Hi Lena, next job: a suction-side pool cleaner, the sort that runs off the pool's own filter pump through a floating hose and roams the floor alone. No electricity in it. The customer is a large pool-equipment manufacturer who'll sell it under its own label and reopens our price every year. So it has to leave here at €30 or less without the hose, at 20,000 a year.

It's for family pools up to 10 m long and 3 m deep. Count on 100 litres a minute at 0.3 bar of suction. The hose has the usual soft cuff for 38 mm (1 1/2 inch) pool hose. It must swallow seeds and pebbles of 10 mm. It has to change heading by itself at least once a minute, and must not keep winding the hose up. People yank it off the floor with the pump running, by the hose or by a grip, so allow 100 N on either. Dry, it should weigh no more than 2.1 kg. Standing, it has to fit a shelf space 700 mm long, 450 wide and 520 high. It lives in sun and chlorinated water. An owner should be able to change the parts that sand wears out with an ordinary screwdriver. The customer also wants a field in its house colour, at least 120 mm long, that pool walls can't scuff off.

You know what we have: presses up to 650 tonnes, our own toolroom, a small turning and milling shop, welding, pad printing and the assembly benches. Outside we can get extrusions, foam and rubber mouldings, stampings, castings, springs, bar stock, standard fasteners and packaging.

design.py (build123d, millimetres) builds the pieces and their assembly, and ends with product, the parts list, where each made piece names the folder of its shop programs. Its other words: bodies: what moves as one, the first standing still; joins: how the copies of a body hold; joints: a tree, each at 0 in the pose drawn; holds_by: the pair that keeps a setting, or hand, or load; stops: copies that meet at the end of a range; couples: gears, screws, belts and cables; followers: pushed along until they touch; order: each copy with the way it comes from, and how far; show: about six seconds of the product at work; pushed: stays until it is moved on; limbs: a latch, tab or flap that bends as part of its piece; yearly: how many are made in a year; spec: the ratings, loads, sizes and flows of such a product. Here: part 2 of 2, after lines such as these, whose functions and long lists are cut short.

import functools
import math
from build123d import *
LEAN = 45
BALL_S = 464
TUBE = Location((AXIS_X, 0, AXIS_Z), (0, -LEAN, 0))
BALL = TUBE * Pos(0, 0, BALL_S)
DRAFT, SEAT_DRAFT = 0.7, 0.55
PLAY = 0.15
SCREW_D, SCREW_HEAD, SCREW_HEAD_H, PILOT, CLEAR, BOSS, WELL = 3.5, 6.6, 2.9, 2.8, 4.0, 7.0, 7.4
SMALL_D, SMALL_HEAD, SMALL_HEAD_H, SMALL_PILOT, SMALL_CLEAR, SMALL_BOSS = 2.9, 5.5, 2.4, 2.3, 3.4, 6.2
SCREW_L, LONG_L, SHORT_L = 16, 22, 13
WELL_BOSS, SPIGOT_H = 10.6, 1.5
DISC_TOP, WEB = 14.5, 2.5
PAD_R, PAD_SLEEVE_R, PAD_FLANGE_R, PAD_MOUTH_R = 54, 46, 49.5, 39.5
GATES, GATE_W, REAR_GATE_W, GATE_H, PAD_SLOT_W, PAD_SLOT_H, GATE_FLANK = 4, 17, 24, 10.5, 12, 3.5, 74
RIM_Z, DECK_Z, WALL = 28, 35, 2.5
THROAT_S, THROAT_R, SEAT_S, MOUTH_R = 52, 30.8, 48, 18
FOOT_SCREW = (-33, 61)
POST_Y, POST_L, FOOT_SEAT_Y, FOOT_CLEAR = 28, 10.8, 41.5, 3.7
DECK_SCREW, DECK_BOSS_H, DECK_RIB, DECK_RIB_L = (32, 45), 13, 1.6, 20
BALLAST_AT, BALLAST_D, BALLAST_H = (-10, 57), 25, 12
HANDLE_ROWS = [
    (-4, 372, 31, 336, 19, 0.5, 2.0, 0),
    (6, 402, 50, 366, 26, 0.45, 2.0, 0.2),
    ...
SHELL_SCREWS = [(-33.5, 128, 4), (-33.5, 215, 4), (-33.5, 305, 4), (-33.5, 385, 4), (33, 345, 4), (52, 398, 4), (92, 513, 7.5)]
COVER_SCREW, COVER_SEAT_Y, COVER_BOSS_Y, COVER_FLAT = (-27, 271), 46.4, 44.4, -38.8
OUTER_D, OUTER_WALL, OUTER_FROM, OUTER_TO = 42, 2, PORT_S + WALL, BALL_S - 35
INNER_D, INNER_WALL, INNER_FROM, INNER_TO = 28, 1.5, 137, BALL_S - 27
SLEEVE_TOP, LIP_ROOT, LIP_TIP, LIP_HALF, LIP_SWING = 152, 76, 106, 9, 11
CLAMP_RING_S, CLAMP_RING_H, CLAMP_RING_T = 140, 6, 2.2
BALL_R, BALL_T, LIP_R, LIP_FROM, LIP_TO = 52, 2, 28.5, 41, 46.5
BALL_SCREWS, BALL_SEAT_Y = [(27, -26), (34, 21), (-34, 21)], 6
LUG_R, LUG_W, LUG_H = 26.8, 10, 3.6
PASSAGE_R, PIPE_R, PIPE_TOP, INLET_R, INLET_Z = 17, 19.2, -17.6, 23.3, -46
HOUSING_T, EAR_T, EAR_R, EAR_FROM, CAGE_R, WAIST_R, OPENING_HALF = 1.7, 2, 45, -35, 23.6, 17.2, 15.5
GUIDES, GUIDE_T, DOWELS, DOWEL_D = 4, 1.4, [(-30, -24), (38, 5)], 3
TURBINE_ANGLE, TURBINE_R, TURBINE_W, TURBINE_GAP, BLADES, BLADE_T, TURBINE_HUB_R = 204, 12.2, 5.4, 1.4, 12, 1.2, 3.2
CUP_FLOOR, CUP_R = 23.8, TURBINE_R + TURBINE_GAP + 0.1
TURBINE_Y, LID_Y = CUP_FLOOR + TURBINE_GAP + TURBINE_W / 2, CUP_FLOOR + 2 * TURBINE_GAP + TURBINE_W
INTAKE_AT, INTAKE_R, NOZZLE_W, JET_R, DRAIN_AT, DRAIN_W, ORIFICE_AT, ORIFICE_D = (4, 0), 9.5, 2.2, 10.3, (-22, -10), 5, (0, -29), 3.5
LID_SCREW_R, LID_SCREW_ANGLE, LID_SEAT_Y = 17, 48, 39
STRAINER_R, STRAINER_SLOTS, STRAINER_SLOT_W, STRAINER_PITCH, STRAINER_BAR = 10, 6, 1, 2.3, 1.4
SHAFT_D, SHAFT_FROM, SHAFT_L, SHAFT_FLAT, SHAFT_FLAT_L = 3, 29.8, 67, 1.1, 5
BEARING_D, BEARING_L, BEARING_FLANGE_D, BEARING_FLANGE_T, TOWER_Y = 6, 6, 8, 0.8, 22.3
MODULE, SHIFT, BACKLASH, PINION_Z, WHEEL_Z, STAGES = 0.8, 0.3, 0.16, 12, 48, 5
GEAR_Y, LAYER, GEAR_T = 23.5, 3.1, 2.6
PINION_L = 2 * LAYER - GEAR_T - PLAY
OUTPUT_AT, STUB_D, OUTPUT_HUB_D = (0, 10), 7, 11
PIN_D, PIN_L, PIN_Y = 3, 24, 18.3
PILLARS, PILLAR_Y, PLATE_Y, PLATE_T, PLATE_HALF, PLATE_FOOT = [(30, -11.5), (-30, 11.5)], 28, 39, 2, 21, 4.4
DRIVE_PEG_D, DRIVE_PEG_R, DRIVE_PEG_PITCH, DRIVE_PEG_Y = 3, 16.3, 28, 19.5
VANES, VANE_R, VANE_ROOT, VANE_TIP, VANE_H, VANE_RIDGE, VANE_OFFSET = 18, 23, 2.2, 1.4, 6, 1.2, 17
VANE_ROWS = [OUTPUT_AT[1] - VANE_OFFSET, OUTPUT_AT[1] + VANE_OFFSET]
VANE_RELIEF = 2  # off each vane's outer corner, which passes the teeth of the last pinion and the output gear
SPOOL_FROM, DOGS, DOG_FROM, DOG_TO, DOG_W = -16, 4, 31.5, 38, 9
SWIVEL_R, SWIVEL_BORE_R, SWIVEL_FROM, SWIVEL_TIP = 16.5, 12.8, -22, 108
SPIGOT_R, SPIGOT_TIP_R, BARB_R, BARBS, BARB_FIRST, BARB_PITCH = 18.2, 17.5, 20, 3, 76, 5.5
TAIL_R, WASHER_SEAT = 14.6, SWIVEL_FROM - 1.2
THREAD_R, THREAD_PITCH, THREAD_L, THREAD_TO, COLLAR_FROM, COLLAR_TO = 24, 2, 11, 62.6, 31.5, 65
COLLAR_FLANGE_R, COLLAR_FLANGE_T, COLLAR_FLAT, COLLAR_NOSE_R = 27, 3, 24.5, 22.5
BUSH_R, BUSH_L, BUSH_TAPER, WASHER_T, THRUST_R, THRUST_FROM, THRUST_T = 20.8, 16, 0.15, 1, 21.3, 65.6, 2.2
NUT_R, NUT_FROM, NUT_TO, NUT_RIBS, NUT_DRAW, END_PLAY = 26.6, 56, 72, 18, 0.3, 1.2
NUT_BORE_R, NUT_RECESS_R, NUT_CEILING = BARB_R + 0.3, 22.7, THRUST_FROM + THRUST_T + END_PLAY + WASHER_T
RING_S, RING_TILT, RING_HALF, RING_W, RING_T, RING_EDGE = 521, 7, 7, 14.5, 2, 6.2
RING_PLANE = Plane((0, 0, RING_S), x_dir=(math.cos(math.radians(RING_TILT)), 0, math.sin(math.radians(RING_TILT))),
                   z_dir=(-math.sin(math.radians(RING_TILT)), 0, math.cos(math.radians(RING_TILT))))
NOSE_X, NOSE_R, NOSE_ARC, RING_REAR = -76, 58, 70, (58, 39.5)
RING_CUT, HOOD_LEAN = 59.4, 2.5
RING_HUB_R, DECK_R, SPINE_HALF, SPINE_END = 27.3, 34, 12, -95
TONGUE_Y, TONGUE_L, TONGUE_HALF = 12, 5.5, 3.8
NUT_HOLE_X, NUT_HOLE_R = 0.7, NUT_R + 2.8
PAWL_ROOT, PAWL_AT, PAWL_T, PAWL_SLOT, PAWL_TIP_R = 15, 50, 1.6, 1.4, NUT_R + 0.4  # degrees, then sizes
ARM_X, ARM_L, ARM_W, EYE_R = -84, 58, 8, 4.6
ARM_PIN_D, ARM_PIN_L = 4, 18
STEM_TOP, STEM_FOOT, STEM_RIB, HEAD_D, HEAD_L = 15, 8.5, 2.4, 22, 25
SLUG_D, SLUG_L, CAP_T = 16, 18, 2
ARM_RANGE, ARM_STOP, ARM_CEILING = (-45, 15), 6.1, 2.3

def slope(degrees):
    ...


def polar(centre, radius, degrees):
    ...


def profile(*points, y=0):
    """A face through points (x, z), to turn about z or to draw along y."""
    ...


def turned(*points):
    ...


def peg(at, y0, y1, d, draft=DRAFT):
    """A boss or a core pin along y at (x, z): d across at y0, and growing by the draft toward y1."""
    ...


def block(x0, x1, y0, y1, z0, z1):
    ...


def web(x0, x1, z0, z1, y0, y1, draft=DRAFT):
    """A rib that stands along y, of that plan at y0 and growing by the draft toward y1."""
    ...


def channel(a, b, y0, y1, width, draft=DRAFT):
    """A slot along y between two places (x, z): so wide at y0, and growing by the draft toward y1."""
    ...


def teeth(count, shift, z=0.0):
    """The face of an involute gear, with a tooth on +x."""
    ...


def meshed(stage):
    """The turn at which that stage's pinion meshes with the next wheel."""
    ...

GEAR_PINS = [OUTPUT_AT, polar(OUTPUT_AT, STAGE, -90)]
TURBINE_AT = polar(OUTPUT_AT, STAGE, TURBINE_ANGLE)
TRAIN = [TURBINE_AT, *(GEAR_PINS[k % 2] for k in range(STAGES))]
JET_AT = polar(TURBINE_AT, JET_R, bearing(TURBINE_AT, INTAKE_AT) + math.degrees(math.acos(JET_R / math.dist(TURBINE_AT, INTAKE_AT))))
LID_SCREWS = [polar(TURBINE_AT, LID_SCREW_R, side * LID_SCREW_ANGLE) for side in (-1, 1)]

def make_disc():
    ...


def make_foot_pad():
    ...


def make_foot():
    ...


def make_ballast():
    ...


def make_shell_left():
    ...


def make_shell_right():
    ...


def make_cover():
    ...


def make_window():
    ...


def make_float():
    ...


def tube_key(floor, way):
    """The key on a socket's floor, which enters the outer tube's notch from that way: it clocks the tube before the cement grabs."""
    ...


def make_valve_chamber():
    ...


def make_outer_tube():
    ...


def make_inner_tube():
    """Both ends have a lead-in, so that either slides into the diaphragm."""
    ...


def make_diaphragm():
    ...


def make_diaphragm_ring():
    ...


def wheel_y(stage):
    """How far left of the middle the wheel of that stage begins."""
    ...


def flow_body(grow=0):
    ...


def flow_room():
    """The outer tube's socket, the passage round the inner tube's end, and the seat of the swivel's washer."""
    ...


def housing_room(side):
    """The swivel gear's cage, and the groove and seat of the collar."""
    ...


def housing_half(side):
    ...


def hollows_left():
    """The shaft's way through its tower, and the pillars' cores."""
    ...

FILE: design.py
def make_housing_left():
    vanes_from = VANE_ROWS[0] - VANE_H / 2
    with BuildPart() as opening:
        # Here the output gear's pegs reach the vanes.
        add(web(-OPENING_HALF, OPENING_HALF, vanes_from, COLLAR_FROM, -10, -35))
        Cylinder(WAIST_R + HOUSING_T + 0.05, 100, mode=Mode.SUBTRACT)
        add(block(-OPENING_HALF - 1, OPENING_HALF + 1, 0.7 - GEAR_Y, -35, EAR_FROM, vanes_from))
    with BuildPart() as housing:
        add(housing_half(-1))
        add(opening.part, mode=Mode.SUBTRACT)
        add([peg(OUTPUT_AT, PLAY - DRIVE_PEG_Y, -10, OUTPUT_HUB_D), peg(OUTPUT_AT, -GEAR_Y - GEAR_T, -WAIST_R, STUB_D, SEAT_DRAFT)])
        add([peg(GEAR_PINS[1], PINION_L + PLAY - wheel_y(STAGES - 1), -10, SMALL_BOSS), peg(TURBINE_AT, -TOWER_Y, -1, BEARING_D + 3.4)])
        for x, z in PILLARS:
            add([peg((x, z), -PILLAR_Y, -1, SMALL_BOSS), web(min(x, x / 4), max(x, x / 4), z - 0.6, z + 0.6, 1.2 - DRIVE_PEG_Y, -1)])
        add([housing_room(-1), flow_body(0.3), *hollows_left()], mode=Mode.SUBTRACT)
        add(peg(TURBINE_AT, BEARING_L + 0.3 - TOWER_Y, -GEAR_Y, BEARING_D - 0.04, SEAT_DRAFT), mode=Mode.SUBTRACT)
        add([peg(at, -PIN_Y, -30, PIN_D - 0.04, 0) for at in GEAR_PINS], mode=Mode.SUBTRACT)
        add([peg(at, SHORT_L - PILLAR_Y - 1, -PILLAR_Y - 1, SMALL_PILOT - 0.15, 0.5) for at in PILLARS], mode=Mode.SUBTRACT)
        add([peg(at, -3, 1, DOWEL_D + 0.1, 0) for at in DOWELS], mode=Mode.SUBTRACT)
    return housing.part


def turbine_rooms(grow, y, draft):
    """Intake, nozzle, cup and drain, grown all round, from the lid's face to that y."""
    return [peg(INTAKE_AT, LID_Y, y, 2 * (INTAKE_R + grow), draft), channel(INTAKE_AT, JET_AT, LID_Y, y, NOZZLE_W + 2 * grow, draft),
            peg(TURBINE_AT, LID_Y, y, 2 * (CUP_R + grow), draft), channel(DRAIN_AT, ORIFICE_AT, LID_Y, y, DRAIN_W + 2 * grow, draft)]


def under_cup():
    return peg(TURBINE_AT, CUP_FLOOR - HOUSING_T, -1, 2 * CUP_R + 0.2)


def make_housing_right():
    end, r = INNER_TO - BALL_S + 0.3, INNER_D / 2 + 0.2
    with BuildPart() as guide:
        # Ribs centre and stop the inner tube, and leave the gap round it open.
        extrude(profile((PASSAGE_R + 1, WASHER_SEAT - 0.5), (SWIVEL_BORE_R + 0.02, WASHER_SEAT - 0.5), (SWIVEL_BORE_R + 0.06, end - 0.1), (r, end - 0.1),
                        (r + 0.05, end - 3.5), (PASSAGE_R + 1, end - 7)), GUIDE_T / 2, both=True)
    with BuildPart() as housing:
        add(turbine_rooms(HOUSING_T, 0, DRAFT))
        add([peg(at, LID_Y, 10, SMALL_BOSS) for at in LID_SCREWS])
        add(turbine_rooms(0, 1, -DRAFT), mode=Mode.SUBTRACT)
        add([flow_body(), housing_half(1), peg(TURBINE_AT, CUP_FLOOR, 0, 2 * (CUP_R + HOUSING_T))])
        add([flow_room(), housing_room(1), under_cup()], mode=Mode.SUBTRACT)
        add(peg(TURBINE_AT, CUP_FLOOR - BEARING_L, CUP_FLOOR - 1, BEARING_D + 3.4))
        add(peg(TURBINE_AT, CUP_FLOOR - BEARING_L - 0.3, LID_Y, BEARING_D - 0.04, SEAT_DRAFT), mode=Mode.SUBTRACT)
        add(peg(ORIFICE_AT, PASSAGE_R - 1, LID_Y, ORIFICE_D, 0), mode=Mode.SUBTRACT)
        add([peg(at, LID_SEAT_Y - SHORT_L - 1, LID_Y, SMALL_PILOT - 0.1, 0.5) for at in LID_SCREWS], mode=Mode.SUBTRACT)
        with PolarLocations(0, GUIDES, 180 / GUIDES):
            add(guide.part)
        add(tube_key(OUTER_TO - BALL_S, -1))
        for at in DOWELS:
            add([peg(at, -EAR_T, 1, DOWEL_D, 0), peg(at, -EAR_T - 1, -EAR_T, DOWEL_D - 1.15, 30)])
    return housing.part


def make_turbine_lid():
    top, bore = LID_Y + HOUSING_T, STRAINER_R - 2
    with BuildPart() as lid:
        add(turbine_rooms(HOUSING_T, top, -DRAFT))
        add([peg(at, LID_SEAT_Y, LID_Y, SMALL_BOSS + 0.6) for at in LID_SCREWS])
        add(sphere(BALL_R - BALL_T - 0.4), mode=Mode.INTERSECT)
        # The strainer ends flush with the ball. Its skirt finds the intake, and a pip the drain's end.
        add(peg(INTAKE_AT, BALL_R + 1, LID_Y + 1, 2 * STRAINER_R - 0.4) & sphere(BALL_R))
        add([peg(INTAKE_AT, LID_Y - 1, LID_Y, 2 * INTAKE_R - 0.7, 12), peg(ORIFICE_AT, LID_Y - 1, LID_Y, DRAIN_W - 0.7, 12)])
        add(peg(INTAKE_AT, BALL_R, LID_Y - 2, 2 * bore) & sphere(BALL_R - HOUSING_T), mode=Mode.SUBTRACT)
        with BuildSketch(Plane((INTAKE_AT[0], top, INTAKE_AT[1]), x_dir=(1, 0, 0), z_dir=(0, 1, 0))):
            for k in range(STRAINER_SLOTS):
                row = (k - (STRAINER_SLOTS - 1) / 2) * STRAINER_PITCH
                with Locations((0, row)):
                    SlotOverall(2 * math.sqrt(bore ** 2 - row ** 2) - 1, STRAINER_SLOT_W)
            Rectangle(STRAINER_BAR, 2 * bore, mode=Mode.SUBTRACT)
        extrude(amount=BALL_R - top, mode=Mode.SUBTRACT)
        add([peg(at, LID_Y - 1, LID_SEAT_Y, SMALL_CLEAR - 0.1) for at in LID_SCREWS], mode=Mode.SUBTRACT)
    return lid.part


def flat_bore(z0, z1):
    """The seat that is pressed onto a flat of the shaft."""
    r = SHAFT_D / 2 - 0.025
    return Solid.make_cylinder(r, z1 - z0, Plane.XY.offset(z0)) & block(-SHAFT_D, SHAFT_FLAT, -SHAFT_D, SHAFT_D, z0, z1)


def make_turbine_shaft():
    with BuildPart() as shaft:
        Cylinder(SHAFT_D / 2, SHAFT_L, align=(Align.CENTER, Align.CENTER, Align.MIN))
        with Locations((SHAFT_FLAT, 0, 0), (SHAFT_FLAT, 0, SHAFT_L)):
            Box(SHAFT_D, SHAFT_D, 2 * SHAFT_FLAT_L, align=(Align.MIN, Align.CENTER, Align.CENTER), mode=Mode.SUBTRACT)
    return shaft.part


def make_turbine_bush():
    """Its origin is under its flange."""
    bore, r = SHAFT_D / 2 + 0.1, BEARING_D / 2 + 0.06
    with BuildPart() as bush:
        revolve(profile((bore + 0.4, BEARING_FLANGE_T), (BEARING_FLANGE_D / 2, BEARING_FLANGE_T), (BEARING_FLANGE_D / 2, 0), (r, 0),
                        (r - 0.05, 0.5 - BEARING_L), (r - 0.35, -BEARING_L), (bore + 0.35, -BEARING_L), (bore, 0.5 - BEARING_L),
                        (bore + 0.06, BEARING_FLANGE_T - 0.4)), Axis.Z)
    return bush.part


def make_turbine():
    """Its origin is its middle; the shaft leaves toward +z."""
    end, face = TURBINE_Y - SHAFT_FROM, TURBINE_Y - SHAFT_FROM + SHAFT_FLAT_L
    with BuildPart() as turbine:
        with BuildSketch():
            with PolarLocations(TURBINE_R / 2, BLADES):
                Rectangle(TURBINE_R, BLADE_T)
            Circle(TURBINE_HUB_R + 0.8)
        extrude(amount=TURBINE_W / 2, both=True, taper=DRAFT)
        Cylinder(TURBINE_R - 5, BLADE_T)
        revolve(profile((0, 0), (TURBINE_HUB_R, 0), (TURBINE_HUB_R, face), (0, face)), Axis.Z)
        add([flat_bore(end, face), turned((0, face - 1), (SHAFT_FLAT - 0.2, face - 1), (SHAFT_D / 2 + 0.3, face), (0, face))], mode=Mode.SUBTRACT)
    return turbine.part


def make_turbine_pinion():
    """Its origin is the end of its hub, which runs against the left bush."""
    face, end = wheel_y(1) + GEAR_T - GEAR_Y, SHAFT_L - SHAFT_FROM - GEAR_Y
    with BuildPart() as pinion:
        extrude(teeth(PINION_Z, SHIFT, face - LAYER), LAYER, dir=(0, 0, 1))
        revolve(profile((0, 0), (TURBINE_HUB_R, 0), (TURBINE_HUB_R + 0.15, face - LAYER), (0, face - LAYER)), Axis.Z)
        revolve(profile((0, 0), (SHAFT_D / 2 + 0.5, 0), (SHAFT_D / 2 + 0.12, 0.5), (SHAFT_D / 2 + 0.03, end - SHAFT_FLAT_L),
                        (0, end - SHAFT_FLAT_L)), Axis.Z, mode=Mode.SUBTRACT)
        add(flat_bore(end - SHAFT_FLAT_L, end), mode=Mode.SUBTRACT)
    return pinion.part


def make_reduction_gear():
    bore = PIN_D / 2 + 0.1
    with BuildPart() as gear:
        extrude(teeth(WHEEL_Z, -SHIFT), GEAR_T, dir=(0, 0, 1))
        extrude(teeth(PINION_Z, SHIFT), PINION_L, dir=(0, 0, -1))
        revolve(profile((0, -PINION_L), (bore + 0.4, -PINION_L), (bore, 0.4 - PINION_L), (bore, GEAR_T), (0, GEAR_T)), Axis.Z, mode=Mode.SUBTRACT)
    return gear.part


def make_output_gear():
    """It turns on a stub of the housing."""
    reach, bore = GEAR_Y - DRIVE_PEG_Y, STUB_D / 2 + 0.1
    with BuildPart() as gear:
        extrude(teeth(WHEEL_Z, -SHIFT), GEAR_T, dir=(0, 0, 1))
        revolve(profile((0, 0), (OUTPUT_HUB_D / 2 + 0.05, 0), (OUTPUT_HUB_D / 2, -reach), (0, -reach)), Axis.Z)
        with PolarLocations(DRIVE_PEG_R, 2, -DRIVE_PEG_PITCH / 2, DRIVE_PEG_PITCH, endpoint=True):
            add(turned((0, 0), (DRIVE_PEG_D / 2 + 0.04, 0), (DRIVE_PEG_D / 2, 0.4 - reach), (DRIVE_PEG_D / 2 - 0.4, -reach), (0, -reach)))
        revolve(profile((0, -reach), (bore + 0.45, -reach), (bore + 0.06, 0.4 - reach), (bore, GEAR_T), (0, GEAR_T)), Axis.Z, mode=Mode.SUBTRACT)
    return gear.part


def tail_r(z):
    return TAIL_R + (z - SPOOL_FROM) * slope(SEAT_DRAFT)


def dogs(grow):
    """The wedges by which the swivel gear turns the swivel."""
    half, tip = DOG_W / 2 + grow, DOG_FROM - 2 * grow
    with BuildPart() as cross:
        for k in range(DOGS // 2):
            with BuildSketch(Plane.XZ.rotated((0, 0, k * 360 / DOGS))):
                Polygon((0, tip), (half - 2, tip), (half - 0.7, DOG_FROM + 1.5), (half, DOG_TO), (0, DOG_TO), align=None)
                mirror(about=Plane.YZ)
            extrude(amount=SWIVEL_R + 1, both=True)
    return cross.part


def make_swivel_gear():
    (low, high), top = VANE_ROWS, DOG_TO - 0.5
    with BuildPart() as gear:
        revolve(profile((tail_r(SPOOL_FROM) + 0.1, SPOOL_FROM), (SWIVEL_R - 0.15, SPOOL_FROM), (SWIVEL_R, low + VANE_H / 2 - VANE_RIDGE),
                        (SWIVEL_R, high - VANE_H / 2 + VANE_RIDGE), (SWIVEL_R - 0.14, top), (tail_r(top) + 0.5, top),
                        (tail_r(top - 1) + 0.1, top - 1)), Axis.Z)
        # Each vane has a ridge on the side from which the pegs come, so that they slip into a gap.
        for row, way in ((low, -1), (high, 1)):
            ends = [Wire.make_polygon([(r, side * half, row + way * (z - VANE_H / 2)) for side in (-1, 1)
                for half, z in ((0.3, 0), (thick / 2, VANE_RIDGE), (thick / 2 - 0.06, VANE_H))[::side]])
                for r, thick in ((SWIVEL_R - 0.7, VANE_ROOT), (VANE_R, VANE_TIP))]
            with PolarLocations(0, VANES, 180 / VANES):
                add(Solid.make_loft(ends, ruled=True))
            ridge, heel = row - way * VANE_H / 2, row + way * VANE_H / 2
            revolve(profile((VANE_R + VANE_RELIEF, ridge), (VANE_R - VANE_RELIEF, heel), (VANE_R + VANE_RELIEF, heel)), Axis.Z, mode=Mode.SUBTRACT)
        add(dogs(0.15), mode=Mode.SUBTRACT)
    return gear.part


def under_plate(rise=0):
    """The room that the gear plate bridges, or that under its outer face."""
    half, top, foot = PLATE_HALF + 0.9 * rise, -PLATE_Y - rise, -PILLAR_Y - rise
    outline = [(x * side, y, -60) for side in (-1, 1) for x, y in ((half, top), (half + 0.6, foot), (70, foot), (70, 10))[::side]]
    return Solid.extrude(Face(Wire.make_polygon(outline)), Vector(0, 0, 120))


def make_gear_plate():
    """A bridge over the gears: it holds the far ends of both pins, and keeps the turbine's pinion on its flat."""
    (right, low), (left, high) = PILLARS
    faces = [wheel_y(k) + GEAR_T + PLAY for k in (1, 2)]
    with BuildPart() as plate:
        with BuildSketch(Plane.XZ.offset(PILLAR_Y)):
            Polygon((left - PLATE_FOOT, high + PLATE_FOOT), (left - PLATE_FOOT, high - PLATE_FOOT), (1 - PLATE_HALF, high - PLATE_FOOT),
                    (1 - PLATE_HALF, TURBINE_AT[1] - 4), (-3, GEAR_PINS[1][1] - 5), (PLATE_HALF - 1, low - PLATE_FOOT),
                    (right + PLATE_FOOT, low - PLATE_FOOT), (right + PLATE_FOOT, low + PLATE_FOOT), (PLATE_HALF - 1, low + PLATE_FOOT),
                    (6, high + PLATE_FOOT), align=None)
        extrude(amount=PLATE_Y + PLATE_T - PILLAR_Y, taper=DRAFT)
        add(under_plate(PLATE_T), mode=Mode.INTERSECT)
        add(under_plate(), mode=Mode.SUBTRACT)
        for at, face in zip(GEAR_PINS, faces):
            add([peg(at, -PIN_Y - PIN_L - 1.7, -PLATE_Y - 1, PIN_D + 3), peg(at, -face, -PLATE_Y - 1, PIN_D + 2.8)])
            add([peg(at, -PIN_Y - PIN_L - 0.3, -face, PIN_D + 0.1, 0), peg(at, -face - 0.8, -face, PIN_D, 35)], mode=Mode.SUBTRACT)
        # Each foot has a socket for its pillar, which finds the plate's place.
        for at in PILLARS:
            add(peg(at, 1.5 - PILLAR_Y, -PILLAR_Y, 2 * PLATE_FOOT - 0.1))
            add([peg(at, -PILLAR_Y, 2 - PILLAR_Y, SMALL_BOSS + 0.1, 5), peg(at, -PILLAR_Y, -PLATE_Y, SMALL_CLEAR, 0)], mode=Mode.SUBTRACT)
    return plate.part


def sphere(radius):
    return Solid.make_sphere(radius, Plane((0, 0, 0), x_dir=(1, 0, 0), z_dir=(0, 1, 0)))


def ball_openings():
    """For the collar, for the lugs that keep the deflector ring from turning, and for the inlet."""
    return [turned((0, 30), (THREAD_R + 0.2, 30), (THREAD_R + 0.2, 55), (0, 55)),
            turned((0, 30), (LUG_R + 0.3, 30), (LUG_R + 0.3, 55), (0, 55)) & block(-30, 30, -LUG_W / 2 - 0.2, LUG_W / 2 + 0.2, 30, 55),
            turned((0, -55), (INLET_R + 0.2, -55), (INLET_R + 0.2, -30), (0, -30))]


def ball_half(side, boss):
    with BuildPart() as room:
        add(sphere(BALL_R - BALL_T))
        add([peg(at, side * EAR_T, side * 50, boss) for at in BALL_SCREWS], mode=Mode.SUBTRACT)
    with BuildPart() as half:
        add(sphere(BALL_R))
        revolve(profile((0, LIP_FROM), (LIP_R, LIP_FROM), (LIP_R, LIP_TO - 1), (LIP_R - 0.8, LIP_TO - 0.1), (THREAD_R, LIP_TO), (0, LIP_TO)), Axis.Z)
        add([room.part, *ball_openings(), block(-60, 60, 0, -side * 60, -60, 60)], mode=Mode.SUBTRACT)
        # A fine groove marks the seam.
        add(peg((0, 0), 0, side * 0.4, 110, 0).cut(peg((0, 0), -1, 1, 2 * BALL_R - 1, 0), block(-60, 60, -2, 2, LIP_FROM - 1, 60)),
            mode=Mode.SUBTRACT)
    return half.part


def ball_lip(y0, y1, grow):
    """The step by which the ball's halves find each other."""
    ring = peg((0, 0), y0, y1, 2 * (BALL_R - BALL_T + 0.9 + grow), 0).cut(peg((0, 0), y0, y1, 2 * (BALL_R - BALL_T - 5 * grow), 0))
    return ring.cut(block(-LIP_R - 2 + 5 * grow, LIP_R + 2 - 5 * grow, -9, 9, -60, 60))


def make_ball_left():
    with BuildPart() as ball:
        add(ball_half(-1, BOSS))
        add(ball_lip(0, 1.3, 0))
        add([peg(at, BALL_T + 1 - math.sqrt(BALL_R ** 2 - math.hypot(*at) ** 2) + 1.5, 0, PILOT - 0.4, 0.5) for at in BALL_SCREWS],
            mode=Mode.SUBTRACT)
    return ball.part


def make_ball_right():
    with BuildPart() as ball:
        add(ball_half(1, WELL_BOSS))
        add(ball_lip(0, 1.5, 0.1), mode=Mode.SUBTRACT)
        for at in BALL_SCREWS:
            add([peg(at, BALL_SEAT_Y, 60, WELL - 0.3), peg(at, 0, 10, CLEAR, 0)], mode=Mode.SUBTRACT)
        # The strainer of the turbine's lid looks out here, where a thumb wipes it clean
        add(peg(INTAKE_AT, LID_Y, 60, 2 * STRAINER_R + 0.3, 0), mode=Mode.SUBTRACT)
    return ball.part


# ---------------------------------------------------------------- swivel

def make_swivel_collar():
    top, seat = COLLAR_FROM + COLLAR_FLANGE_T, COLLAR_TO - BUSH_L
    with BuildPart() as collar:
        revolve(profile((WAIST_R, COLLAR_FROM), (COLLAR_FLANGE_R, COLLAR_FROM), (COLLAR_FLANGE_R, top), (THREAD_R, top + 0.5),
                        (THREAD_R, THREAD_TO - 1.3), (COLLAR_NOSE_R, THREAD_TO), (COLLAR_NOSE_R, COLLAR_TO),
                        (BUSH_R + 0.5, COLLAR_TO), (BUSH_R, COLLAR_TO - 0.8), (BUSH_R - BUSH_TAPER, seat + 0.8), (BUSH_R - BUSH_TAPER - 0.01, seat),
                        (BUSH_R - 0.7, seat), (BUSH_R - 1, top - 0.5), (WAIST_R + 0.8, top - 0.5), (WAIST_R, top - 1.2)), Axis.Z)
        add([block(-20, 20, side * COLLAR_FLAT, side * 30, COLLAR_FROM, top + 1) for side in (-1, 1)], mode=Mode.SUBTRACT)
    return collar.part


def make_swivel_bush():
    inside, outside = SWIVEL_R + PLAY, BUSH_R + 0.04
    with BuildPart() as bush:
        revolve(profile((inside + 0.5, 0), (outside - 0.7, 0), (outside - BUSH_TAPER, 0.8), (outside, BUSH_L), (inside + 0.6, BUSH_L),
                        (inside + BUSH_TAPER, BUSH_L - 0.8), (inside, 0.8)), Axis.Z)
    return bush.part


def make_swivel_washer():
    """A cup: the swivel's foot seals on its floor and turns in its wall, and the swivel gear stands on its rim."""
    floor, top, bore = SWIVEL_FROM - WASHER_SEAT, SPOOL_FROM - 0.2 - WASHER_SEAT, TAIL_R + PLAY
    with BuildPart() as washer:
        revolve(profile((SWIVEL_BORE_R, 0), (PASSAGE_R - 0.5, 0), (PASSAGE_R - 0.01, 0.6), (PASSAGE_R + 0.06, top), (bore + 0.6, top),
                        (bore + 0.05, top - 0.8), (bore, floor), (SWIVEL_BORE_R, floor)), Axis.Z)
    return washer.part


def make_thrust_washer():
    """It is pressed into the nut. Its face takes the hose's pull from the swivel's flange, and its skirt stops the nut on the collar."""
    top, inside = NUT_CEILING - COLLAR_TO - NUT_DRAW, THRUST_R + 0.5
    with BuildPart() as washer:
        revolve(profile((inside + 0.05, 0), (NUT_RECESS_R + 0.1, 0), (NUT_RECESS_R + 0.05, top - 0.4), (NUT_RECESS_R - 0.3, top), (NUT_BORE_R, top),
                        (NUT_BORE_R, top - WASHER_T), (inside, top - WASHER_T)), Axis.Z)
    return washer.part


def make_hose_swivel():
    top, bore = THRUST_FROM + THRUST_T, SWIVEL_BORE_R + tail_r(DOG_TO) - TAIL_R + 0.05
    barbs = [p for k in range(BARBS) for z in [BARB_FIRST + k * BARB_PITCH]
        for p in ((SPIGOT_R, z - 0.4), (BARB_R, z), (BARB_R, z + 1.2), (SPIGOT_R, z + 3.4))]
    with BuildPart() as swivel:
        add(dogs(0) & turned((SWIVEL_R - 2, DOG_FROM), (SWIVEL_R, DOG_FROM), (SWIVEL_R, DOG_TO), (SWIVEL_R - 2, DOG_TO)))
        revolve(profile((SWIVEL_BORE_R, SWIVEL_FROM), (TAIL_R - 0.4, SWIVEL_FROM), (TAIL_R, SWIVEL_FROM + 0.7), (TAIL_R, SPOOL_FROM),
                        (tail_r(DOG_TO), DOG_TO), (SWIVEL_R, DOG_TO), (SWIVEL_R, THRUST_FROM),
                        (THRUST_R, THRUST_FROM + 0.1), (THRUST_R, top), (BARB_R, top),
                        (SPIGOT_R, top + 0.3), *barbs, (SPIGOT_TIP_R, SWIVEL_TIP - 0.8), (SPIGOT_TIP_R - 0.6, SWIVEL_TIP),
                        (SPIGOT_TIP_R - 1.6, SWIVEL_TIP), (SPIGOT_TIP_R - 1.95, top + 2), (SWIVEL_R - 1.85, THRUST_FROM - 1),
                        (SWIVEL_R - 2.1, DOG_TO + 3), (bore, DOG_TO)), Axis.Z)
    return swivel.part


def make_swivel_nut():
    minor = THREAD_R - 0.5413 * THREAD_PITCH
    with BuildPart() as nut:
        revolve(profile((THREAD_R + 0.5, NUT_FROM), (NUT_R, NUT_FROM), (NUT_R - 0.2, NUT_TO - 4), (NUT_R - 2.6, NUT_TO), (NUT_BORE_R, NUT_TO),
                        (NUT_BORE_R, NUT_CEILING), (NUT_RECESS_R, NUT_CEILING), (NUT_RECESS_R + 0.06, COLLAR_TO),
                        (minor, THREAD_TO + 0.7), (THREAD_R, THREAD_TO), (THREAD_R, NUT_FROM + 0.5)), Axis.Z)
        with PolarLocations(NUT_R - 0.2, NUT_RIBS), Locations((0, 0, NUT_FROM)):
            Cone(1.6, 1.4, NUT_TO - NUT_FROM - 4.2, align=(Align.CENTER, Align.CENTER, Align.MIN))
    return nut.part


# ---------------------------------------------------------------- deflector ring and weight arm

@functools.cache
def ring_plan(inset):
    """The teardrop with its horseshoe opening, the deck round the hub and the spine that carries the arm."""
    side = polar((NOSE_X, 0), NOSE_R, 180 - NOSE_ARC)
    with BuildSketch() as outline:
        with BuildLine():
            nose = ThreePointArc((side[0], -side[1]), (NOSE_X - NOSE_R, 0), side)
            flanks = [TangentArc((side[0], way * side[1]), (RING_REAR[0], way * RING_REAR[1]), tangent=((nose % 1).X, way * (nose % 1).Y))
                for way in (-1, 1)]
            TangentArc(flanks[0] @ 1, flanks[1] @ 1, tangent=flanks[0] % 1)
        make_face()
    with BuildSketch() as opening:
        add(outline.sketch)
        offset(amount=-RING_W)
        Rectangle(200, 200, align=(Align.MIN, Align.CENTER), mode=Mode.SUBTRACT)
        Circle(DECK_R, mode=Mode.SUBTRACT)
        SlotOverall(-2 * SPINE_END, 2 * SPINE_HALF, mode=Mode.SUBTRACT)
        fillet(opening.vertices().filter_by(lambda v: abs(math.hypot(v.X, v.Y) - DECK_R) < 0.01 and v.X < -1), 12)
        fillet(opening.vertices().filter_by(lambda v: abs(v.X) < 0.01), 6)
    with BuildSketch() as plan:
        add(outline.sketch)
        add(opening.sketch, mode=Mode.SUBTRACT)
        if inset:
            offset(amount=-inset)
    return plan.sketch.face()


def ring_pillow(way, inset):
    """The rounded solid above (1) or below (-1) the ring's seam."""
    with BuildPart() as pillow:
        extrude(ring_plan(inset), RING_HALF - inset, dir=(0, 0, way))
        fillet(pillow.edges().group_by(Axis.Z)[-1 if way > 0 else 0], RING_EDGE - inset)
    return in_ring(pillow.part)


def in_ring(shape):
    return shape.moved(RING_PLANE.location)


def ring_step(inset, height, lean=0):
    return in_ring(Solid.extrude(ring_plan(inset), Vector(height * slope(lean), 0, height)))


RING_CUT_S = RING_S + RING_CUT * slope(RING_TILT)
ARM_PIVOT = (ARM_X, RING_S + ARM_X * slope(RING_TILT))


def saddles(way):
    x, y = ARM_X / math.cos(math.radians(RING_TILT)), ARM_W / 2 + 0.4
    plan = lambda side, z, ends, sides: Wire.make_polygon([(x + a, side * b, z) for a,
        b in ((-4 - ends, y - sides), (5 + ends, y - sides), (5 + ends, y + 2 + sides), (-4 - ends, y + 2 + sides))])
    return [in_ring(Solid.make_loft([plan(side, 0, 0, 0), plan(side, way * (RING_HALF - 1.5), 0.9, 0.07)], ruled=True)) for side in (-1, 1)]


def behind_ring(way):
    """What the handle's hood takes the place of; the cut leans for draft."""
    return [block(0, 90, -90, 90, -25, 25).moved(Pos(RING_CUT, 0, RING_CUT_S) * Rot(0, -way * HOOD_LEAN, side * HOOD_LEAN)) for side in (-1, 1)]


def arm_slot(top):
    """The arm's way out of the spine; its rear end stops the arm when that lies along the tube."""
    x, s = ARM_PIVOT
    return Solid.extrude(profile((SPINE_END - 3, s - 12), (x + ARM_STOP, s - 12), (x + ARM_STOP, s + top), (SPINE_END - 3, s + top),
        y=-ARM_W / 2 - 0.3), Vector(0, ARM_W + 0.6, 0))


def tongue(y):
    x, s = RING_CUT - TONGUE_Y * slope(HOOD_LEAN), RING_CUT_S
    outline = [(x - 12, s - RING_HALF - 0.4), (x - 0.5, s - RING_HALF + 1), (x - 0.3, s - TONGUE_HALF - 0.6), (x + TONGUE_L, s - TONGUE_HALF - 2),
               (x + TONGUE_L - 0.2, s + TONGUE_HALF - 2), (x - 1, s + TONGUE_HALF), (x - 6, s + TONGUE_HALF - 1)]
    return Solid.make_loft([Wire.make_polygon([(a, y + way * (RING_T / 2 + (s - b) * slope(DRAFT)), b) for a, b in outline]) for way in (-1, 1)],
        ruled=True)


def make_ring_lower():
    foot, seat = BALL_S + LIP_TO, BALL_S + NUT_FROM
    with BuildPart() as ring:
        add(ring_pillow(-1, 0))
        add(ring_step(RING_T / 2 + 0.1, 1.2, RING_TILT))
        add([ring_pillow(-1, RING_T), ring_step(RING_T, 2, RING_TILT)], mode=Mode.SUBTRACT)
        add(behind_ring(-1), mode=Mode.SUBTRACT)
        # The hub has its draft both ways from the deck.
        under = in_ring(block(-50, 50, -50, 50, -30, RING_T / 2 - RING_HALF))
        add(turned((0, foot), (RING_HUB_R, foot), (RING_HUB_R + 0.2, seat), (0, seat)) & under)
        add(turned((0, foot), (RING_HUB_R + 0.1, foot), (RING_HUB_R - 0.1, seat), (0, seat)).cut(under))
        revolve(profile((0, foot), (THREAD_R + 0.45, foot), (THREAD_R + 0.25, seat), (0, seat)), Axis.Z, mode=Mode.SUBTRACT)
        # Two lugs key it to the ball.
        with BuildSketch(Plane.XY.offset(foot)):
            Circle(LUG_R)
            Circle(THREAD_R + 0.45, mode=Mode.SUBTRACT)
            Rectangle(2 * RING_HUB_R, LUG_W, mode=Mode.INTERSECT)
        extrude(amount=-LUG_H, taper=DRAFT)
        add(saddles(-1))
        add([arm_slot(4), peg(ARM_PIVOT, -ARM_W, ARM_W, ARM_PIN_D + 0.1, 0)], mode=Mode.SUBTRACT)
        # Two tongues reach into the handle's hood.
        add([tongue(side * TONGUE_Y) for side in (-1, 1)])
    return ring.part


def make_ring_upper():
    plate = Plane(RING_PLANE.location * Pos(NUT_HOLE_X, 0, RING_HALF - RING_T))
    with BuildPart() as ring:
        add(ring_pillow(1, 0))
        add([ring_pillow(1, RING_T), ring_step(RING_T / 2 - 0.1, 1.3)], mode=Mode.SUBTRACT)
        add([*behind_ring(1), arm_slot(ARM_CEILING)], mode=Mode.SUBTRACT)
        add(saddles(1))
        add(peg(ARM_PIVOT, -ARM_W, ARM_W, ARM_PIN_D + 0.1, 0), mode=Mode.SUBTRACT)
        # The hole for the nut, and a pawl that clicks over its ribs; its square flank bars undoing until a fingernail lifts it
        slot, end = NUT_HOLE_R + PAWL_T + PAWL_SLOT / 2, PAWL_AT + 9
        with BuildSketch(plate):
            Circle(NUT_HOLE_R)
            SlotArc(Edge.make_circle(slot, start_angle=PAWL_ROOT, end_angle=end), PAWL_SLOT)
            with PolarLocations(slot - PAWL_T, 1, end):
                Rectangle(2 * PAWL_T, PAWL_SLOT)
        extrude(amount=RING_HALF - 1, both=True, mode=Mode.SUBTRACT)
        with BuildSketch(plate):
            with PolarLocations(PAWL_TIP_R, 1, PAWL_AT):
                Polygon((0, -1.2), (2.8, -1.2), (2.8, 3.4), (0, 0.4), align=None)
        extrude(amount=RING_T)
    return ring.part


def head_pocket():
    return Solid.make_cone(SLUG_D / 2 + 0.35, SLUG_D / 2 + 0.1, HEAD_L - CAP_T - 2.4, Plane((CAP_T - HEAD_L / 2, 0, -ARM_L), z_dir=(1, 0, 0)))


def make_weight_arm():
    """It hangs from its origin."""
    with BuildPart() as arm:
        with BuildSketch(Plane.XZ) as stem:
            Circle(EYE_R)
            Polygon((-EYE_R + 0.2, -1), (-STEM_TOP / 2, -11), (-STEM_FOOT / 2, HEAD_D / 2 - ARM_L - 1.5), (STEM_FOOT / 2, HEAD_D / 2 - ARM_L - 1.5),
                (STEM_TOP / 2, -11), (EYE_R - 0.2, -1), align=None)
        extrude(amount=ARM_W / 2, both=True, taper=1)
        for side in (-1, 1):
            with BuildSketch(Plane.XZ.offset(side * 1.2)):
                Polygon((0, -EYE_R), (STEM_RIB - STEM_TOP / 2, -11), (STEM_RIB - STEM_FOOT / 2, HEAD_D / 2 - ARM_L + 1),
                    (STEM_FOOT / 2 - STEM_RIB, HEAD_D / 2 - ARM_L + 1), (STEM_TOP / 2 - STEM_RIB, -11), align=None)
            extrude(amount=side * ARM_W, mode=Mode.SUBTRACT)
        add([peg((0, 0), 0, side * ARM_W / 2, ARM_PIN_D + 0.25) for side in (-1, 1)], mode=Mode.SUBTRACT)
        with BuildSketch(Plane.XZ) as head:
            Polygon((CAP_T - HEAD_L / 2, -ARM_L), (HEAD_L / 2 + 0.4, -ARM_L), (HEAD_L / 2 - 0.3, HEAD_D / 2 - ARM_L),
                (CAP_T - HEAD_L / 2, HEAD_D / 2 - ARM_L), align=None)
            fillet(head.vertices().group_by(Axis.Y)[-1].sort_by(Axis.X)[-1], 3)
        revolve(axis=Axis((0, 0, -ARM_L), (1, 0, 0)))
        add(head_pocket(), mode=Mode.SUBTRACT)
    return arm.part


def make_arm_weight():
    with BuildPart() as slug:
        Cylinder(SLUG_D / 2, SLUG_L, align=(Align.CENTER, Align.CENTER, Align.MIN))
    return slug.part


def make_weight_cap():
    r, plug = SLUG_D / 2 + 0.28, HEAD_L - 2.6 - SLUG_L
    with BuildPart() as cap:
        revolve(profile((0, 0), (HEAD_D / 2 - 1.2, 0), (HEAD_D / 2, 1.2), (HEAD_D / 2, CAP_T), (r, CAP_T), (r - 0.05, plug - 0.4), (r - 0.4, plug),
                        (r - 1.8, plug), (r - 1.9, CAP_T), (0, CAP_T)), Axis.Z)
    return cap.part


# ---------------------------------------------------------------- bought parts

def tapping_screw(d, length, head, height):
    with BuildPart() as screw:
        revolve(profile((0, -length), (0.1 * d, -length), (d / 2, 0.8 * d - length), (d / 2, 0), (head / 2, 0), (head / 2, 0.55 * height),
                        (0.34 * head, height), (0, height)), Axis.Z)
        with BuildSketch(Plane.XY.offset(height)):
            Rectangle(0.55 * head, 0.13 * head)
            Rectangle(0.13 * head, 0.55 * head)
        extrude(amount=-0.55 * height, mode=Mode.SUBTRACT)
    return screw.part


def dowel_pin(d, length):
    with BuildPart() as pin:
        Cylinder(d / 2, length, align=(Align.CENTER, Align.CENTER, Align.MIN))
        chamfer(pin.edges().filter_by(GeomType.CIRCLE), 0.3)
    return pin.part


def across(frame, at, y, side=-1, turn=0):
    """The place of a screw or gear at (x, z) of a frame, with its own z toward that side."""
    return frame * Pos(at[0], y, at[1]) * Rot(-side * 90, 0, 0) * Rot(0, 0, turn)


def point(frame, x, y, z):
    return [round(v, 3) for v in (frame * Pos(x, y, z)).position]


ARM = Pos(*point(TUBE, ARM_PIVOT[0], 0, ARM_PIVOT[1]))

if __name__ == "__main__":
    screw, long_screw, short_screw = (tapping_screw(SCREW_D, length, SCREW_HEAD, SCREW_HEAD_H) for length in (SCREW_L, LONG_L, SHORT_L))
    small_screw = tapping_screw(SMALL_D, SHORT_L, SMALL_HEAD, SMALL_HEAD_H)
    ballast, turbine_bush, reduction_gear, gear_pin = make_ballast(), make_turbine_bush(), make_reduction_gear(), dowel_pin(PIN_D, PIN_L)
    assembly = Compound(children=[
        TUBE * make_shell_left(),  # Shell left-1
        TUBE * make_shell_right(),  # Shell right-1
        TUBE * make_cover(),  # Cover-1
        TUBE * make_window(),  # Window-1

        TUBE * make_float(),  # Float-1
        Location() * make_foot(),  # Foot-1
        Location() * make_foot_pad(),  # Foot pad-1
        Location() * make_disc(),  # Disc-1
        *[Pos(BALLAST_AT[0], side * BALLAST_AT[1], DECK_Z) * ballast for side in (-1, 1)],  # Ballast
        TUBE * make_valve_chamber(),  # Valve chamber-1
        TUBE * Pos(0, 0, OUTER_FROM) * make_outer_tube(),  # Outer tube-1
        TUBE * Pos(0, 0, INNER_FROM) * make_inner_tube(),  # Inner tube-1
        TUBE * make_diaphragm(),  # Diaphragm-1
        TUBE * Pos(0, 0, CLAMP_RING_S) * make_diaphragm_ring(),  # Diaphragm ring-1
        BALL * make_housing_left(),  # Turbine housing left-1
        BALL * make_housing_right(),  # Turbine housing right-1
        BALL * make_turbine_lid(),  # Turbine lid-1
        across(BALL, TURBINE_AT, SHAFT_FROM, turn=meshed(0)) * make_turbine_shaft(),  # Turbine shaft-1
        across(BALL, TURBINE_AT, TURBINE_Y, turn=meshed(0)) * make_turbine(),  # Turbine-1
        across(BALL, TURBINE_AT, -GEAR_Y, turn=meshed(0)) * make_turbine_pinion(),  # Turbine pinion-1
        *[across(BALL, TRAIN[k], -wheel_y(k), turn=meshed(k)) * reduction_gear for k in range(1, STAGES)],  # Reduction gear
        across(BALL, OUTPUT_AT, -GEAR_Y) * make_output_gear(),  # Output gear-1
        *[across(BALL, TURBINE_AT, side * y, side) * turbine_bush for side, y in ((-1, TOWER_Y), (1, CUP_FLOOR))],  # Turbine bush
        *[across(BALL, at, -PIN_Y) * gear_pin for at in GEAR_PINS],  # Gear pin
        BALL * make_gear_plate(),  # Gear plate-1
        BALL * make_swivel_gear(),  # Swivel gear-1
        BALL * make_ball_left(),  # Ball cover left-1
        BALL * make_ball_right(),  # Ball cover right-1
        BALL * make_swivel_collar(),  # Swivel collar-1
        BALL * Pos(0, 0, COLLAR_TO - BUSH_L) * make_swivel_bush(),  # Swivel bush-1
        BALL * Pos(0, 0, WASHER_SEAT) * make_swivel_washer(),  # Swivel washer-1
        BALL * make_hose_swivel(),  # Hose swivel-1
        BALL * Pos(0, 0, COLLAR_TO + NUT_DRAW) * make_thrust_washer(),  # Thrust washer-1
        BALL * make_swivel_nut(),  # Swivel nut-1
        TUBE * make_ring_lower(),  # Deflector ring lower-1
        TUBE * make_ring_upper(),  # Deflector ring upper-1
        across(ARM, (0, 0), ARM_PIN_L / 2) * dowel_pin(ARM_PIN_D, ARM_PIN_L),  # Arm pin-1
        ARM * make_weight_arm(),  # Weight arm-1
        ARM * Location((HEAD_L / 2 - 2.5 - SLUG_L, 0, -ARM_L), (0, 90, 0)) * make_arm_weight(),  # Arm weight-1
        ARM * Location((-HEAD_L / 2, 0, -ARM_L), (0, 90, 0)) * make_weight_cap(),  # Weight cap-1
        *[across(TUBE, (x, s), seat, 1) * screw for x, s, seat in SHELL_SCREWS],  # Shell screw
        *[across(Location(), FOOT_SCREW, side * FOOT_SEAT_Y, side) * short_screw for side in (-1, 1)],  # Foot screw
        *[Location((DECK_SCREW[0], side * DECK_SCREW[1], DECK_Z - WALL), (180, 0, 0)) * short_screw for side in (-1, 1)],  # Deck screw
        *[across(BALL, at, BALL_SEAT_Y, 1) * long_screw for at in BALL_SCREWS],  # Gearbox screw
        *[Pos(BALLAST_AT[0], side * BALLAST_AT[1], DECK_Z + BALLAST_H) * long_screw for side in (-1, 1)],  # Ballast screw
        *[across(TUBE, COVER_SCREW, side * COVER_SEAT_Y, side) * small_screw for side in (-1, 1)],  # Cover screw
        *[across(BALL, at, -PILLAR_Y - PLATE_T) * small_screw for at in PILLARS],  # Plate screw
        *[across(BALL, at, LID_SEAT_Y, 1) * small_screw for at in LID_SCREWS],  # Lid screw
    ])

GREEN, WHITE, BLUE = "#9ccb2e plastic", "#eceef1 plastic", "#0d3a82 plastic"
ACROSS, UP_TUBE = [0, -1, 0], [-math.cos(math.radians(LEAN)), 0, math.sin(math.radians(LEAN))]
BACK = [UP_TUBE[2], 0, -UP_TUBE[0]]
DOWN_TUBE, LEFT, RIGHT = [-v for v in UP_TUBE], [0, -1, 0], [0, 1, 0]
HALF_BEATS = 48
AXLES = ["turbine", "first gear", "second gear", "third gear", "fourth gear", "output gear"]
GEARS = ["Turbine pinion-1", *(f"Reduction gear-{k}" for k in range(1, STAGES)), "Output gear-1"]
RATIO = (WHEEL_Z // PINION_Z) ** STAGES


def made(name, material, finish, **more):
    return name, {"folder": name.lower().replace(" ", "_"), "material": material, "finish": finish, **more}


def stainless(name):
    return {"bought": name, "material": "stainless steel 316", "finish": "stainless steel"}


def copies(name, count):
    return [f"{name}-{k + 1}" for k in range(count)]


def axle(name, at):
    return {"name": name, "type": "hinge", "on": "body", "moves": name, "at": point(BALL, at[0], -GEAR_Y, at[1]), "axis": ACROSS}


def lip(name, way):
    return {"name": name, "of": "Diaphragm-1", "box": [[min(0, way * 22), -LIP_HALF, LIP_ROOT], [max(0, way * 22), LIP_HALF, LIP_TIP]],
            "at": [way * 14.5, 0, LIP_ROOT], "axis": [0, -way, 0], "range": [0, LIP_SWING]}


def beat(k, shut):
    """Half a beat of the diaphragm, while turbine and disc turn on."""
    return {"move": {"back lip": LIP_SWING * shut, "front lip": LIP_SWING * shut, "turbine": 360 * RATIO * k / HALF_BEATS, "disc": 7.5 * k,
                     "arm": -1.25 * min(k, HALF_BEATS - k)}, "seconds": 0.125, "steady": True}


def nut_thread(male):
    return [{"male": male, "d": 2 * THREAD_R, "pitch": THREAD_PITCH, "from": [0, 0, COLLAR_TO - THREAD_L if male else NUT_FROM],
        "to": [0, 0, THREAD_TO]}]


# No electrics: the pool's filter pump, 100 litres a minute through the hose, is the only supply.
product = {
    "name": "Suction pool cleaner",
    "yearly": 20000,
    # What the sun reaches is of UV-stabilised grades. All gear wheels but the swivel gear, which is TPU, are acetal and run in water, in which nylon would swell.
    "pieces": dict([
        made("Shell left", "ASA", WHITE),
        made("Shell right", "ASA", WHITE),
        made("Cover", "ASA", GREEN),
        made("Window", "PC", "clear"),
        made("Float", "foam", "#14306e plastic"),
        made("Foot", "ASA", GREEN),
        made("Foot pad", "TPU", BLUE),
        made("Disc", "TPU", BLUE),
        made("Ballast", "stainless steel 316", "stainless steel"),
        made("Valve chamber", "ABS", "black plastic"),
        made("Outer tube", "ABS", "black plastic"),
        made("Inner tube", "PVC", BLUE),
        made("Diaphragm", "silicone", "yellow rubber"),
        made("Diaphragm ring", "acetal (POM)", WHITE),
        made("Turbine housing left", "ABS", WHITE),
        made("Turbine housing right", "ABS", WHITE),
        made("Turbine lid", "ASA", GREEN),
        made("Turbine", "acetal (POM)", "grey plastic"),
        made("Turbine shaft", "stainless steel 316", "stainless steel"),
        made("Turbine bush", "HDPE", "grey plastic"),
        made("Turbine pinion", "acetal (POM)", WHITE),
        made("Reduction gear", "acetal (POM)", WHITE),
        made("Output gear", "acetal (POM)", WHITE),
        made("Gear plate", "ABS", WHITE),
        made("Swivel gear", "TPU", BLUE),
        made("Ball cover left", "ASA", GREEN),
        made("Ball cover right", "ASA", GREEN),
        made("Swivel collar", "acetal (POM)", WHITE, threads=nut_thread(True)),
        made("Swivel bush", "HDPE", "grey plastic"),
        made("Swivel washer", "HDPE", "grey plastic"),
        made("Hose swivel", "acetal (POM)", WHITE),
        made("Thrust washer", "HDPE", "grey plastic"),
        made("Swivel nut", "acetal (POM)", WHITE, threads=nut_thread(False)),
        made("Deflector ring lower", "ASA", WHITE),
        made("Deflector ring upper", "ASA", WHITE),
        made("Weight arm", "ASA", "#5f8420 plastic"),
        made("Arm weight", "stainless steel 316", "stainless steel"),
        made("Weight cap", "ASA", "#5f8420 plastic"),
        ("Gear pin", stainless(f"ISO2338 {PIN_D}x{PIN_L}")),
        ("Arm pin", stainless(f"ISO2338 {ARM_PIN_D}x{ARM_PIN_L}")),
        ("Shell screw", stainless(f"TAPPING {SCREW_D}x{SCREW_L}")),
        *[(name, stainless(f"TAPPING {SCREW_D}x{SHORT_L}")) for name in ("Foot screw", "Deck screw")],
        *[(name, stainless(f"TAPPING {SCREW_D}x{LONG_L}")) for name in ("Gearbox screw", "Ballast screw")],
        *[(name, stainless(f"TAPPING {SMALL_D}x{SHORT_L}")) for name in ("Cover screw", "Plate screw", "Lid screw")],
    ]),
    "bodies": {
        "body": ["Shell left-1"],
        "disc": ["Disc-1"],
        "turbine": ["Turbine shaft-1", "Turbine-1", "Turbine pinion-1"],
        **{name: [gear] for name, gear in zip(AXLES[1:], GEARS[1:])},
        "swivel": ["Hose swivel-1", "Swivel gear-1"],
        "arm": ["Weight arm-1", "Arm weight-1", "Weight cap-1"],
    },
    # The glue is solvent cement, as on pool pipe: ABS to ABS and ASA to ASA. All that is pressed is also shut in by a shoulder or flange.
    "joins": [
        ["Deflector ring upper-1", "Deflector ring lower-1", "glue"],
        ["Outer tube-1", "Valve chamber-1", "glue"],
        ["Outer tube-1", "Turbine housing right-1", "glue"],
        ["Weight cap-1", "Weight arm-1", "glue"],
        ["Turbine-1", "Turbine shaft-1", "press"],
        ["Turbine pinion-1", "Turbine shaft-1", "press"],
        *[[pin, "Turbine housing left-1", "press"] for pin in copies("Gear pin", len(GEAR_PINS))],
        ["Swivel washer-1", "Turbine housing right-1", "press"],
        ["Thrust washer-1", "Swivel nut-1", "press"],
        ["Turbine bush-1", "Turbine housing left-1", "press"],
        ["Turbine bush-2", "Turbine housing right-1", "press"],
        ["Swivel bush-1", "Swivel collar-1", "press"],
        ["Inner tube-1", "Diaphragm-1", "press"],
        ["Diaphragm ring-1", "Diaphragm-1", "press"],
        ["Window-1", "Cover-1", "snap"],
        ["Foot pad-1", "Foot-1", "snap"],
    ],
    "joints": [
        {"name": "disc", "type": "hinge", "on": "body", "moves": "disc", "at": [0, 0, DISC_TOP], "axis": [0, 0, 1]},
        *[axle(name, at) for name, at in zip(AXLES, TRAIN)],
        {"name": "swivel", "type": "hinge", "on": "body", "moves": "swivel", "at": point(BALL, 0, 0, COLLAR_TO - BUSH_L / 2), "axis": UP_TUBE},
        {"name": "arm", "type": "hinge", "on": "body", "moves": "arm", "at": point(ARM, 0, 0, 0), "axis": RIGHT, "range": list(ARM_RANGE),
            "holds_by": "load"},
    ],
    "stops": [
        {"joint": "arm", "at": ARM_RANGE[0], "between": ["Weight arm-1", "Deflector ring lower-1"]},
        {"joint": "arm", "at": ARM_RANGE[1], "between": ["Weight arm-1", "Deflector ring upper-1"]},
    ],
    # Five stages of 4 to 1: 1,000 rpm at the turbine turn the output gear once a minute.
    "couples": [{"follows": AXLES[k + 1], "drive": AXLES[k], "ratio": -PINION_Z / WHEEL_Z, "between": [GEARS[k + 1], GEARS[k]]}
        for k in range(STAGES)],
    "followers": [{"joint": "swivel", "between": ["Swivel gear-1", "Output gear-1"], "pushed": True}],
    "limbs": [lip("back lip", 1), lip("front lip", -1)],
    "order": [
        {"group": "ring", "steps": [
            {"put": ["Deflector ring lower-1"]},
            {"group": "arm", "steps": [
                {"put": ["Weight arm-1"]},
                {"put": ["Arm weight-1"], "from": [-1, 0, 0], "travel": 30},
                {"put": ["Weight cap-1"], "from": [-1, 0, 0], "travel": 15},
                {"put": ["Arm pin-1"], "from": RIGHT, "travel": 20},
            ]},
            {"put": ["@arm"], "path": [[4 * v for v in UP_TUBE], [-8.5 * v for v in BACK], [0, 0, -80]]},
            {"put": ["Deflector ring upper-1"], "from": UP_TUBE, "travel": 30},
        ]},
        {"put": ["Turbine housing right-1"]},
        {"put": ["Swivel washer-1"], "from": UP_TUBE, "travel": 70},
        {"put": ["Turbine bush-2"], "from": RIGHT, "travel": 20},
        {"put": ["Swivel gear-1", "Swivel collar-1"], "from": LEFT, "travel": 60},
        {"group": "gear frame", "steps": [
            {"put": ["Turbine housing left-1"]},
            {"put": ["Turbine bush-1", *copies("Gear pin", len(GEAR_PINS))], "from": LEFT, "travel": 20},
        ]},
        {"put": ["@gear frame"], "from": LEFT, "travel": 50},
        {"group": "rotor", "steps": [{"put": ["Turbine shaft-1"]}, {"put": ["Turbine-1"], "from": RIGHT, "travel": 15}]},
        {"put": ["@rotor"], "from": RIGHT, "travel": 80},
        *[{"put": [gear], "from": LEFT, "travel": 30}
            for gear in ("Output gear-1", "Reduction gear-4", "Reduction gear-3", "Reduction gear-2", "Turbine pinion-1", "Reduction gear-1")],
        {"put": ["Gear plate-1"], "from": LEFT, "travel": 25},
        {"put": copies("Plate screw", 2), "from": LEFT, "travel": 20},
        {"put": ["Turbine lid-1"], "from": RIGHT, "travel": 20},
        {"put": copies("Lid screw", 2), "from": RIGHT, "travel": 30},
        {"put": ["Ball cover left-1"], "from": LEFT, "travel": 60},
        {"put": ["Ball cover right-1"], "from": RIGHT, "travel": 60},
        {"put": copies("Gearbox screw", 3), "from": RIGHT, "travel": 70},
        {"put": ["Swivel bush-1"], "from": UP_TUBE, "travel": 30},
        {"put": ["@ring"], "from": UP_TUBE, "travel": 120},
        {"put": ["Hose swivel-1"], "from": UP_TUBE, "travel": 100},
        {"group": "nut", "steps": [{"put": ["Swivel nut-1"]}, {"put": ["Thrust washer-1"], "from": DOWN_TUBE, "travel": 20}]},
        {"put": ["@nut"], "from": UP_TUBE, "travel": 60},
        # The keys in the two sockets line up chamber, ball and ring.
        {"put": ["Outer tube-1"], "from": DOWN_TUBE, "travel": 30},
        {"put": ["Valve chamber-1"], "from": DOWN_TUBE, "travel": 30},
        {"put": ["Float-1"], "from": BACK, "travel": 50},
        {"put": ["Shell left-1"], "from": LEFT, "travel": 90},
        {"put": ["Shell right-1"], "from": RIGHT, "travel": 90},
        {"put": copies("Shell screw", len(SHELL_SCREWS)), "from": RIGHT, "travel": 60},
        {"group": "cover", "steps": [{"put": ["Cover-1"]}, {"put": ["Window-1"], "from": BACK, "travel": 25}]},
        {"put": ["@cover"], "from": BACK, "travel": 170},
        {"put": ["Cover screw-1"], "from": LEFT, "travel": 20},
        {"put": ["Cover screw-2"], "from": RIGHT, "travel": 20},
        # The inner tube goes in wet, with some 50 N.
        {"group": "valve", "steps": [
            {"put": ["Diaphragm-1"]},
            {"put": ["Diaphragm ring-1"], "from": UP_TUBE, "travel": 25},
            {"put": ["Inner tube-1"], "from": UP_TUBE, "travel": 25},
        ]},
        {"put": ["@valve"], "from": DOWN_TUBE, "travel": 480},
        {"group": "foot", "steps": [
            {"put": ["Foot-1"]},
            {"put": copies("Ballast", 2), "from": [0, 0, 1], "travel": 50},
            {"put": copies("Ballast screw", 2), "from": [0, 0, 1], "travel": 50},
        ]},
        {"put": ["@foot"], "path": [[(THROAT_S - SEAT_S + 1) * v for v in DOWN_TUBE], [0, 0, -60]]},
        {"put": ["Foot screw-1"], "from": LEFT, "travel": 50},
        {"put": ["Foot screw-2"], "from": RIGHT, "travel": 50},
        {"put": copies("Deck screw", 2), "from": [0, 0, -1], "travel": 30},
        # The disc is stretched over the pad's flange, and the pad is worked on bead by bead.
        {"group": "skirt", "steps": [{"put": ["Foot pad-1"]}, {"put": ["Disc-1"], "from": [0, 0, 1], "travel": 30}]},
        {"put": ["@skirt"], "from": [0, 0, -1], "travel": 30},
    ],
    "show": [beat(k, k % 2) for k in range(1, HALF_BEATS + 1)],
    "spec": {
        "grams": 1850,
        "depth_m": 3,
        # It is pulled off the floor by its hose or its handle while the pump runs.
        "loads": [{"on": "Hose swivel-1", "newtons": 100, "way": UP_TUBE},
            {"on": "Shell left-1", "newtons": 100, "way": [0, 0, 1], "at": point(TUBE, HANDLE_ROWS[6][0], -2, HANDLE_ROWS[6][1])}],
        # From the pad's rear gate, and from the turbine's strainer, to the hose. The 0.3 bar are suction, not pressure
        "flows": [{"of": "water", "bar": 0.3, "in": inlet, "out": point(BALL, 0, 0, SWIVEL_TIP - 3), "bore": bore}
            for inlet, bore in (([PAD_R - 3, 0, GATE_H / 2], 10), (point(BALL, INTAKE_AT[0], LID_SEAT_Y, INTAKE_AT[1]), STRAINER_SLOT_W))],
    },
}
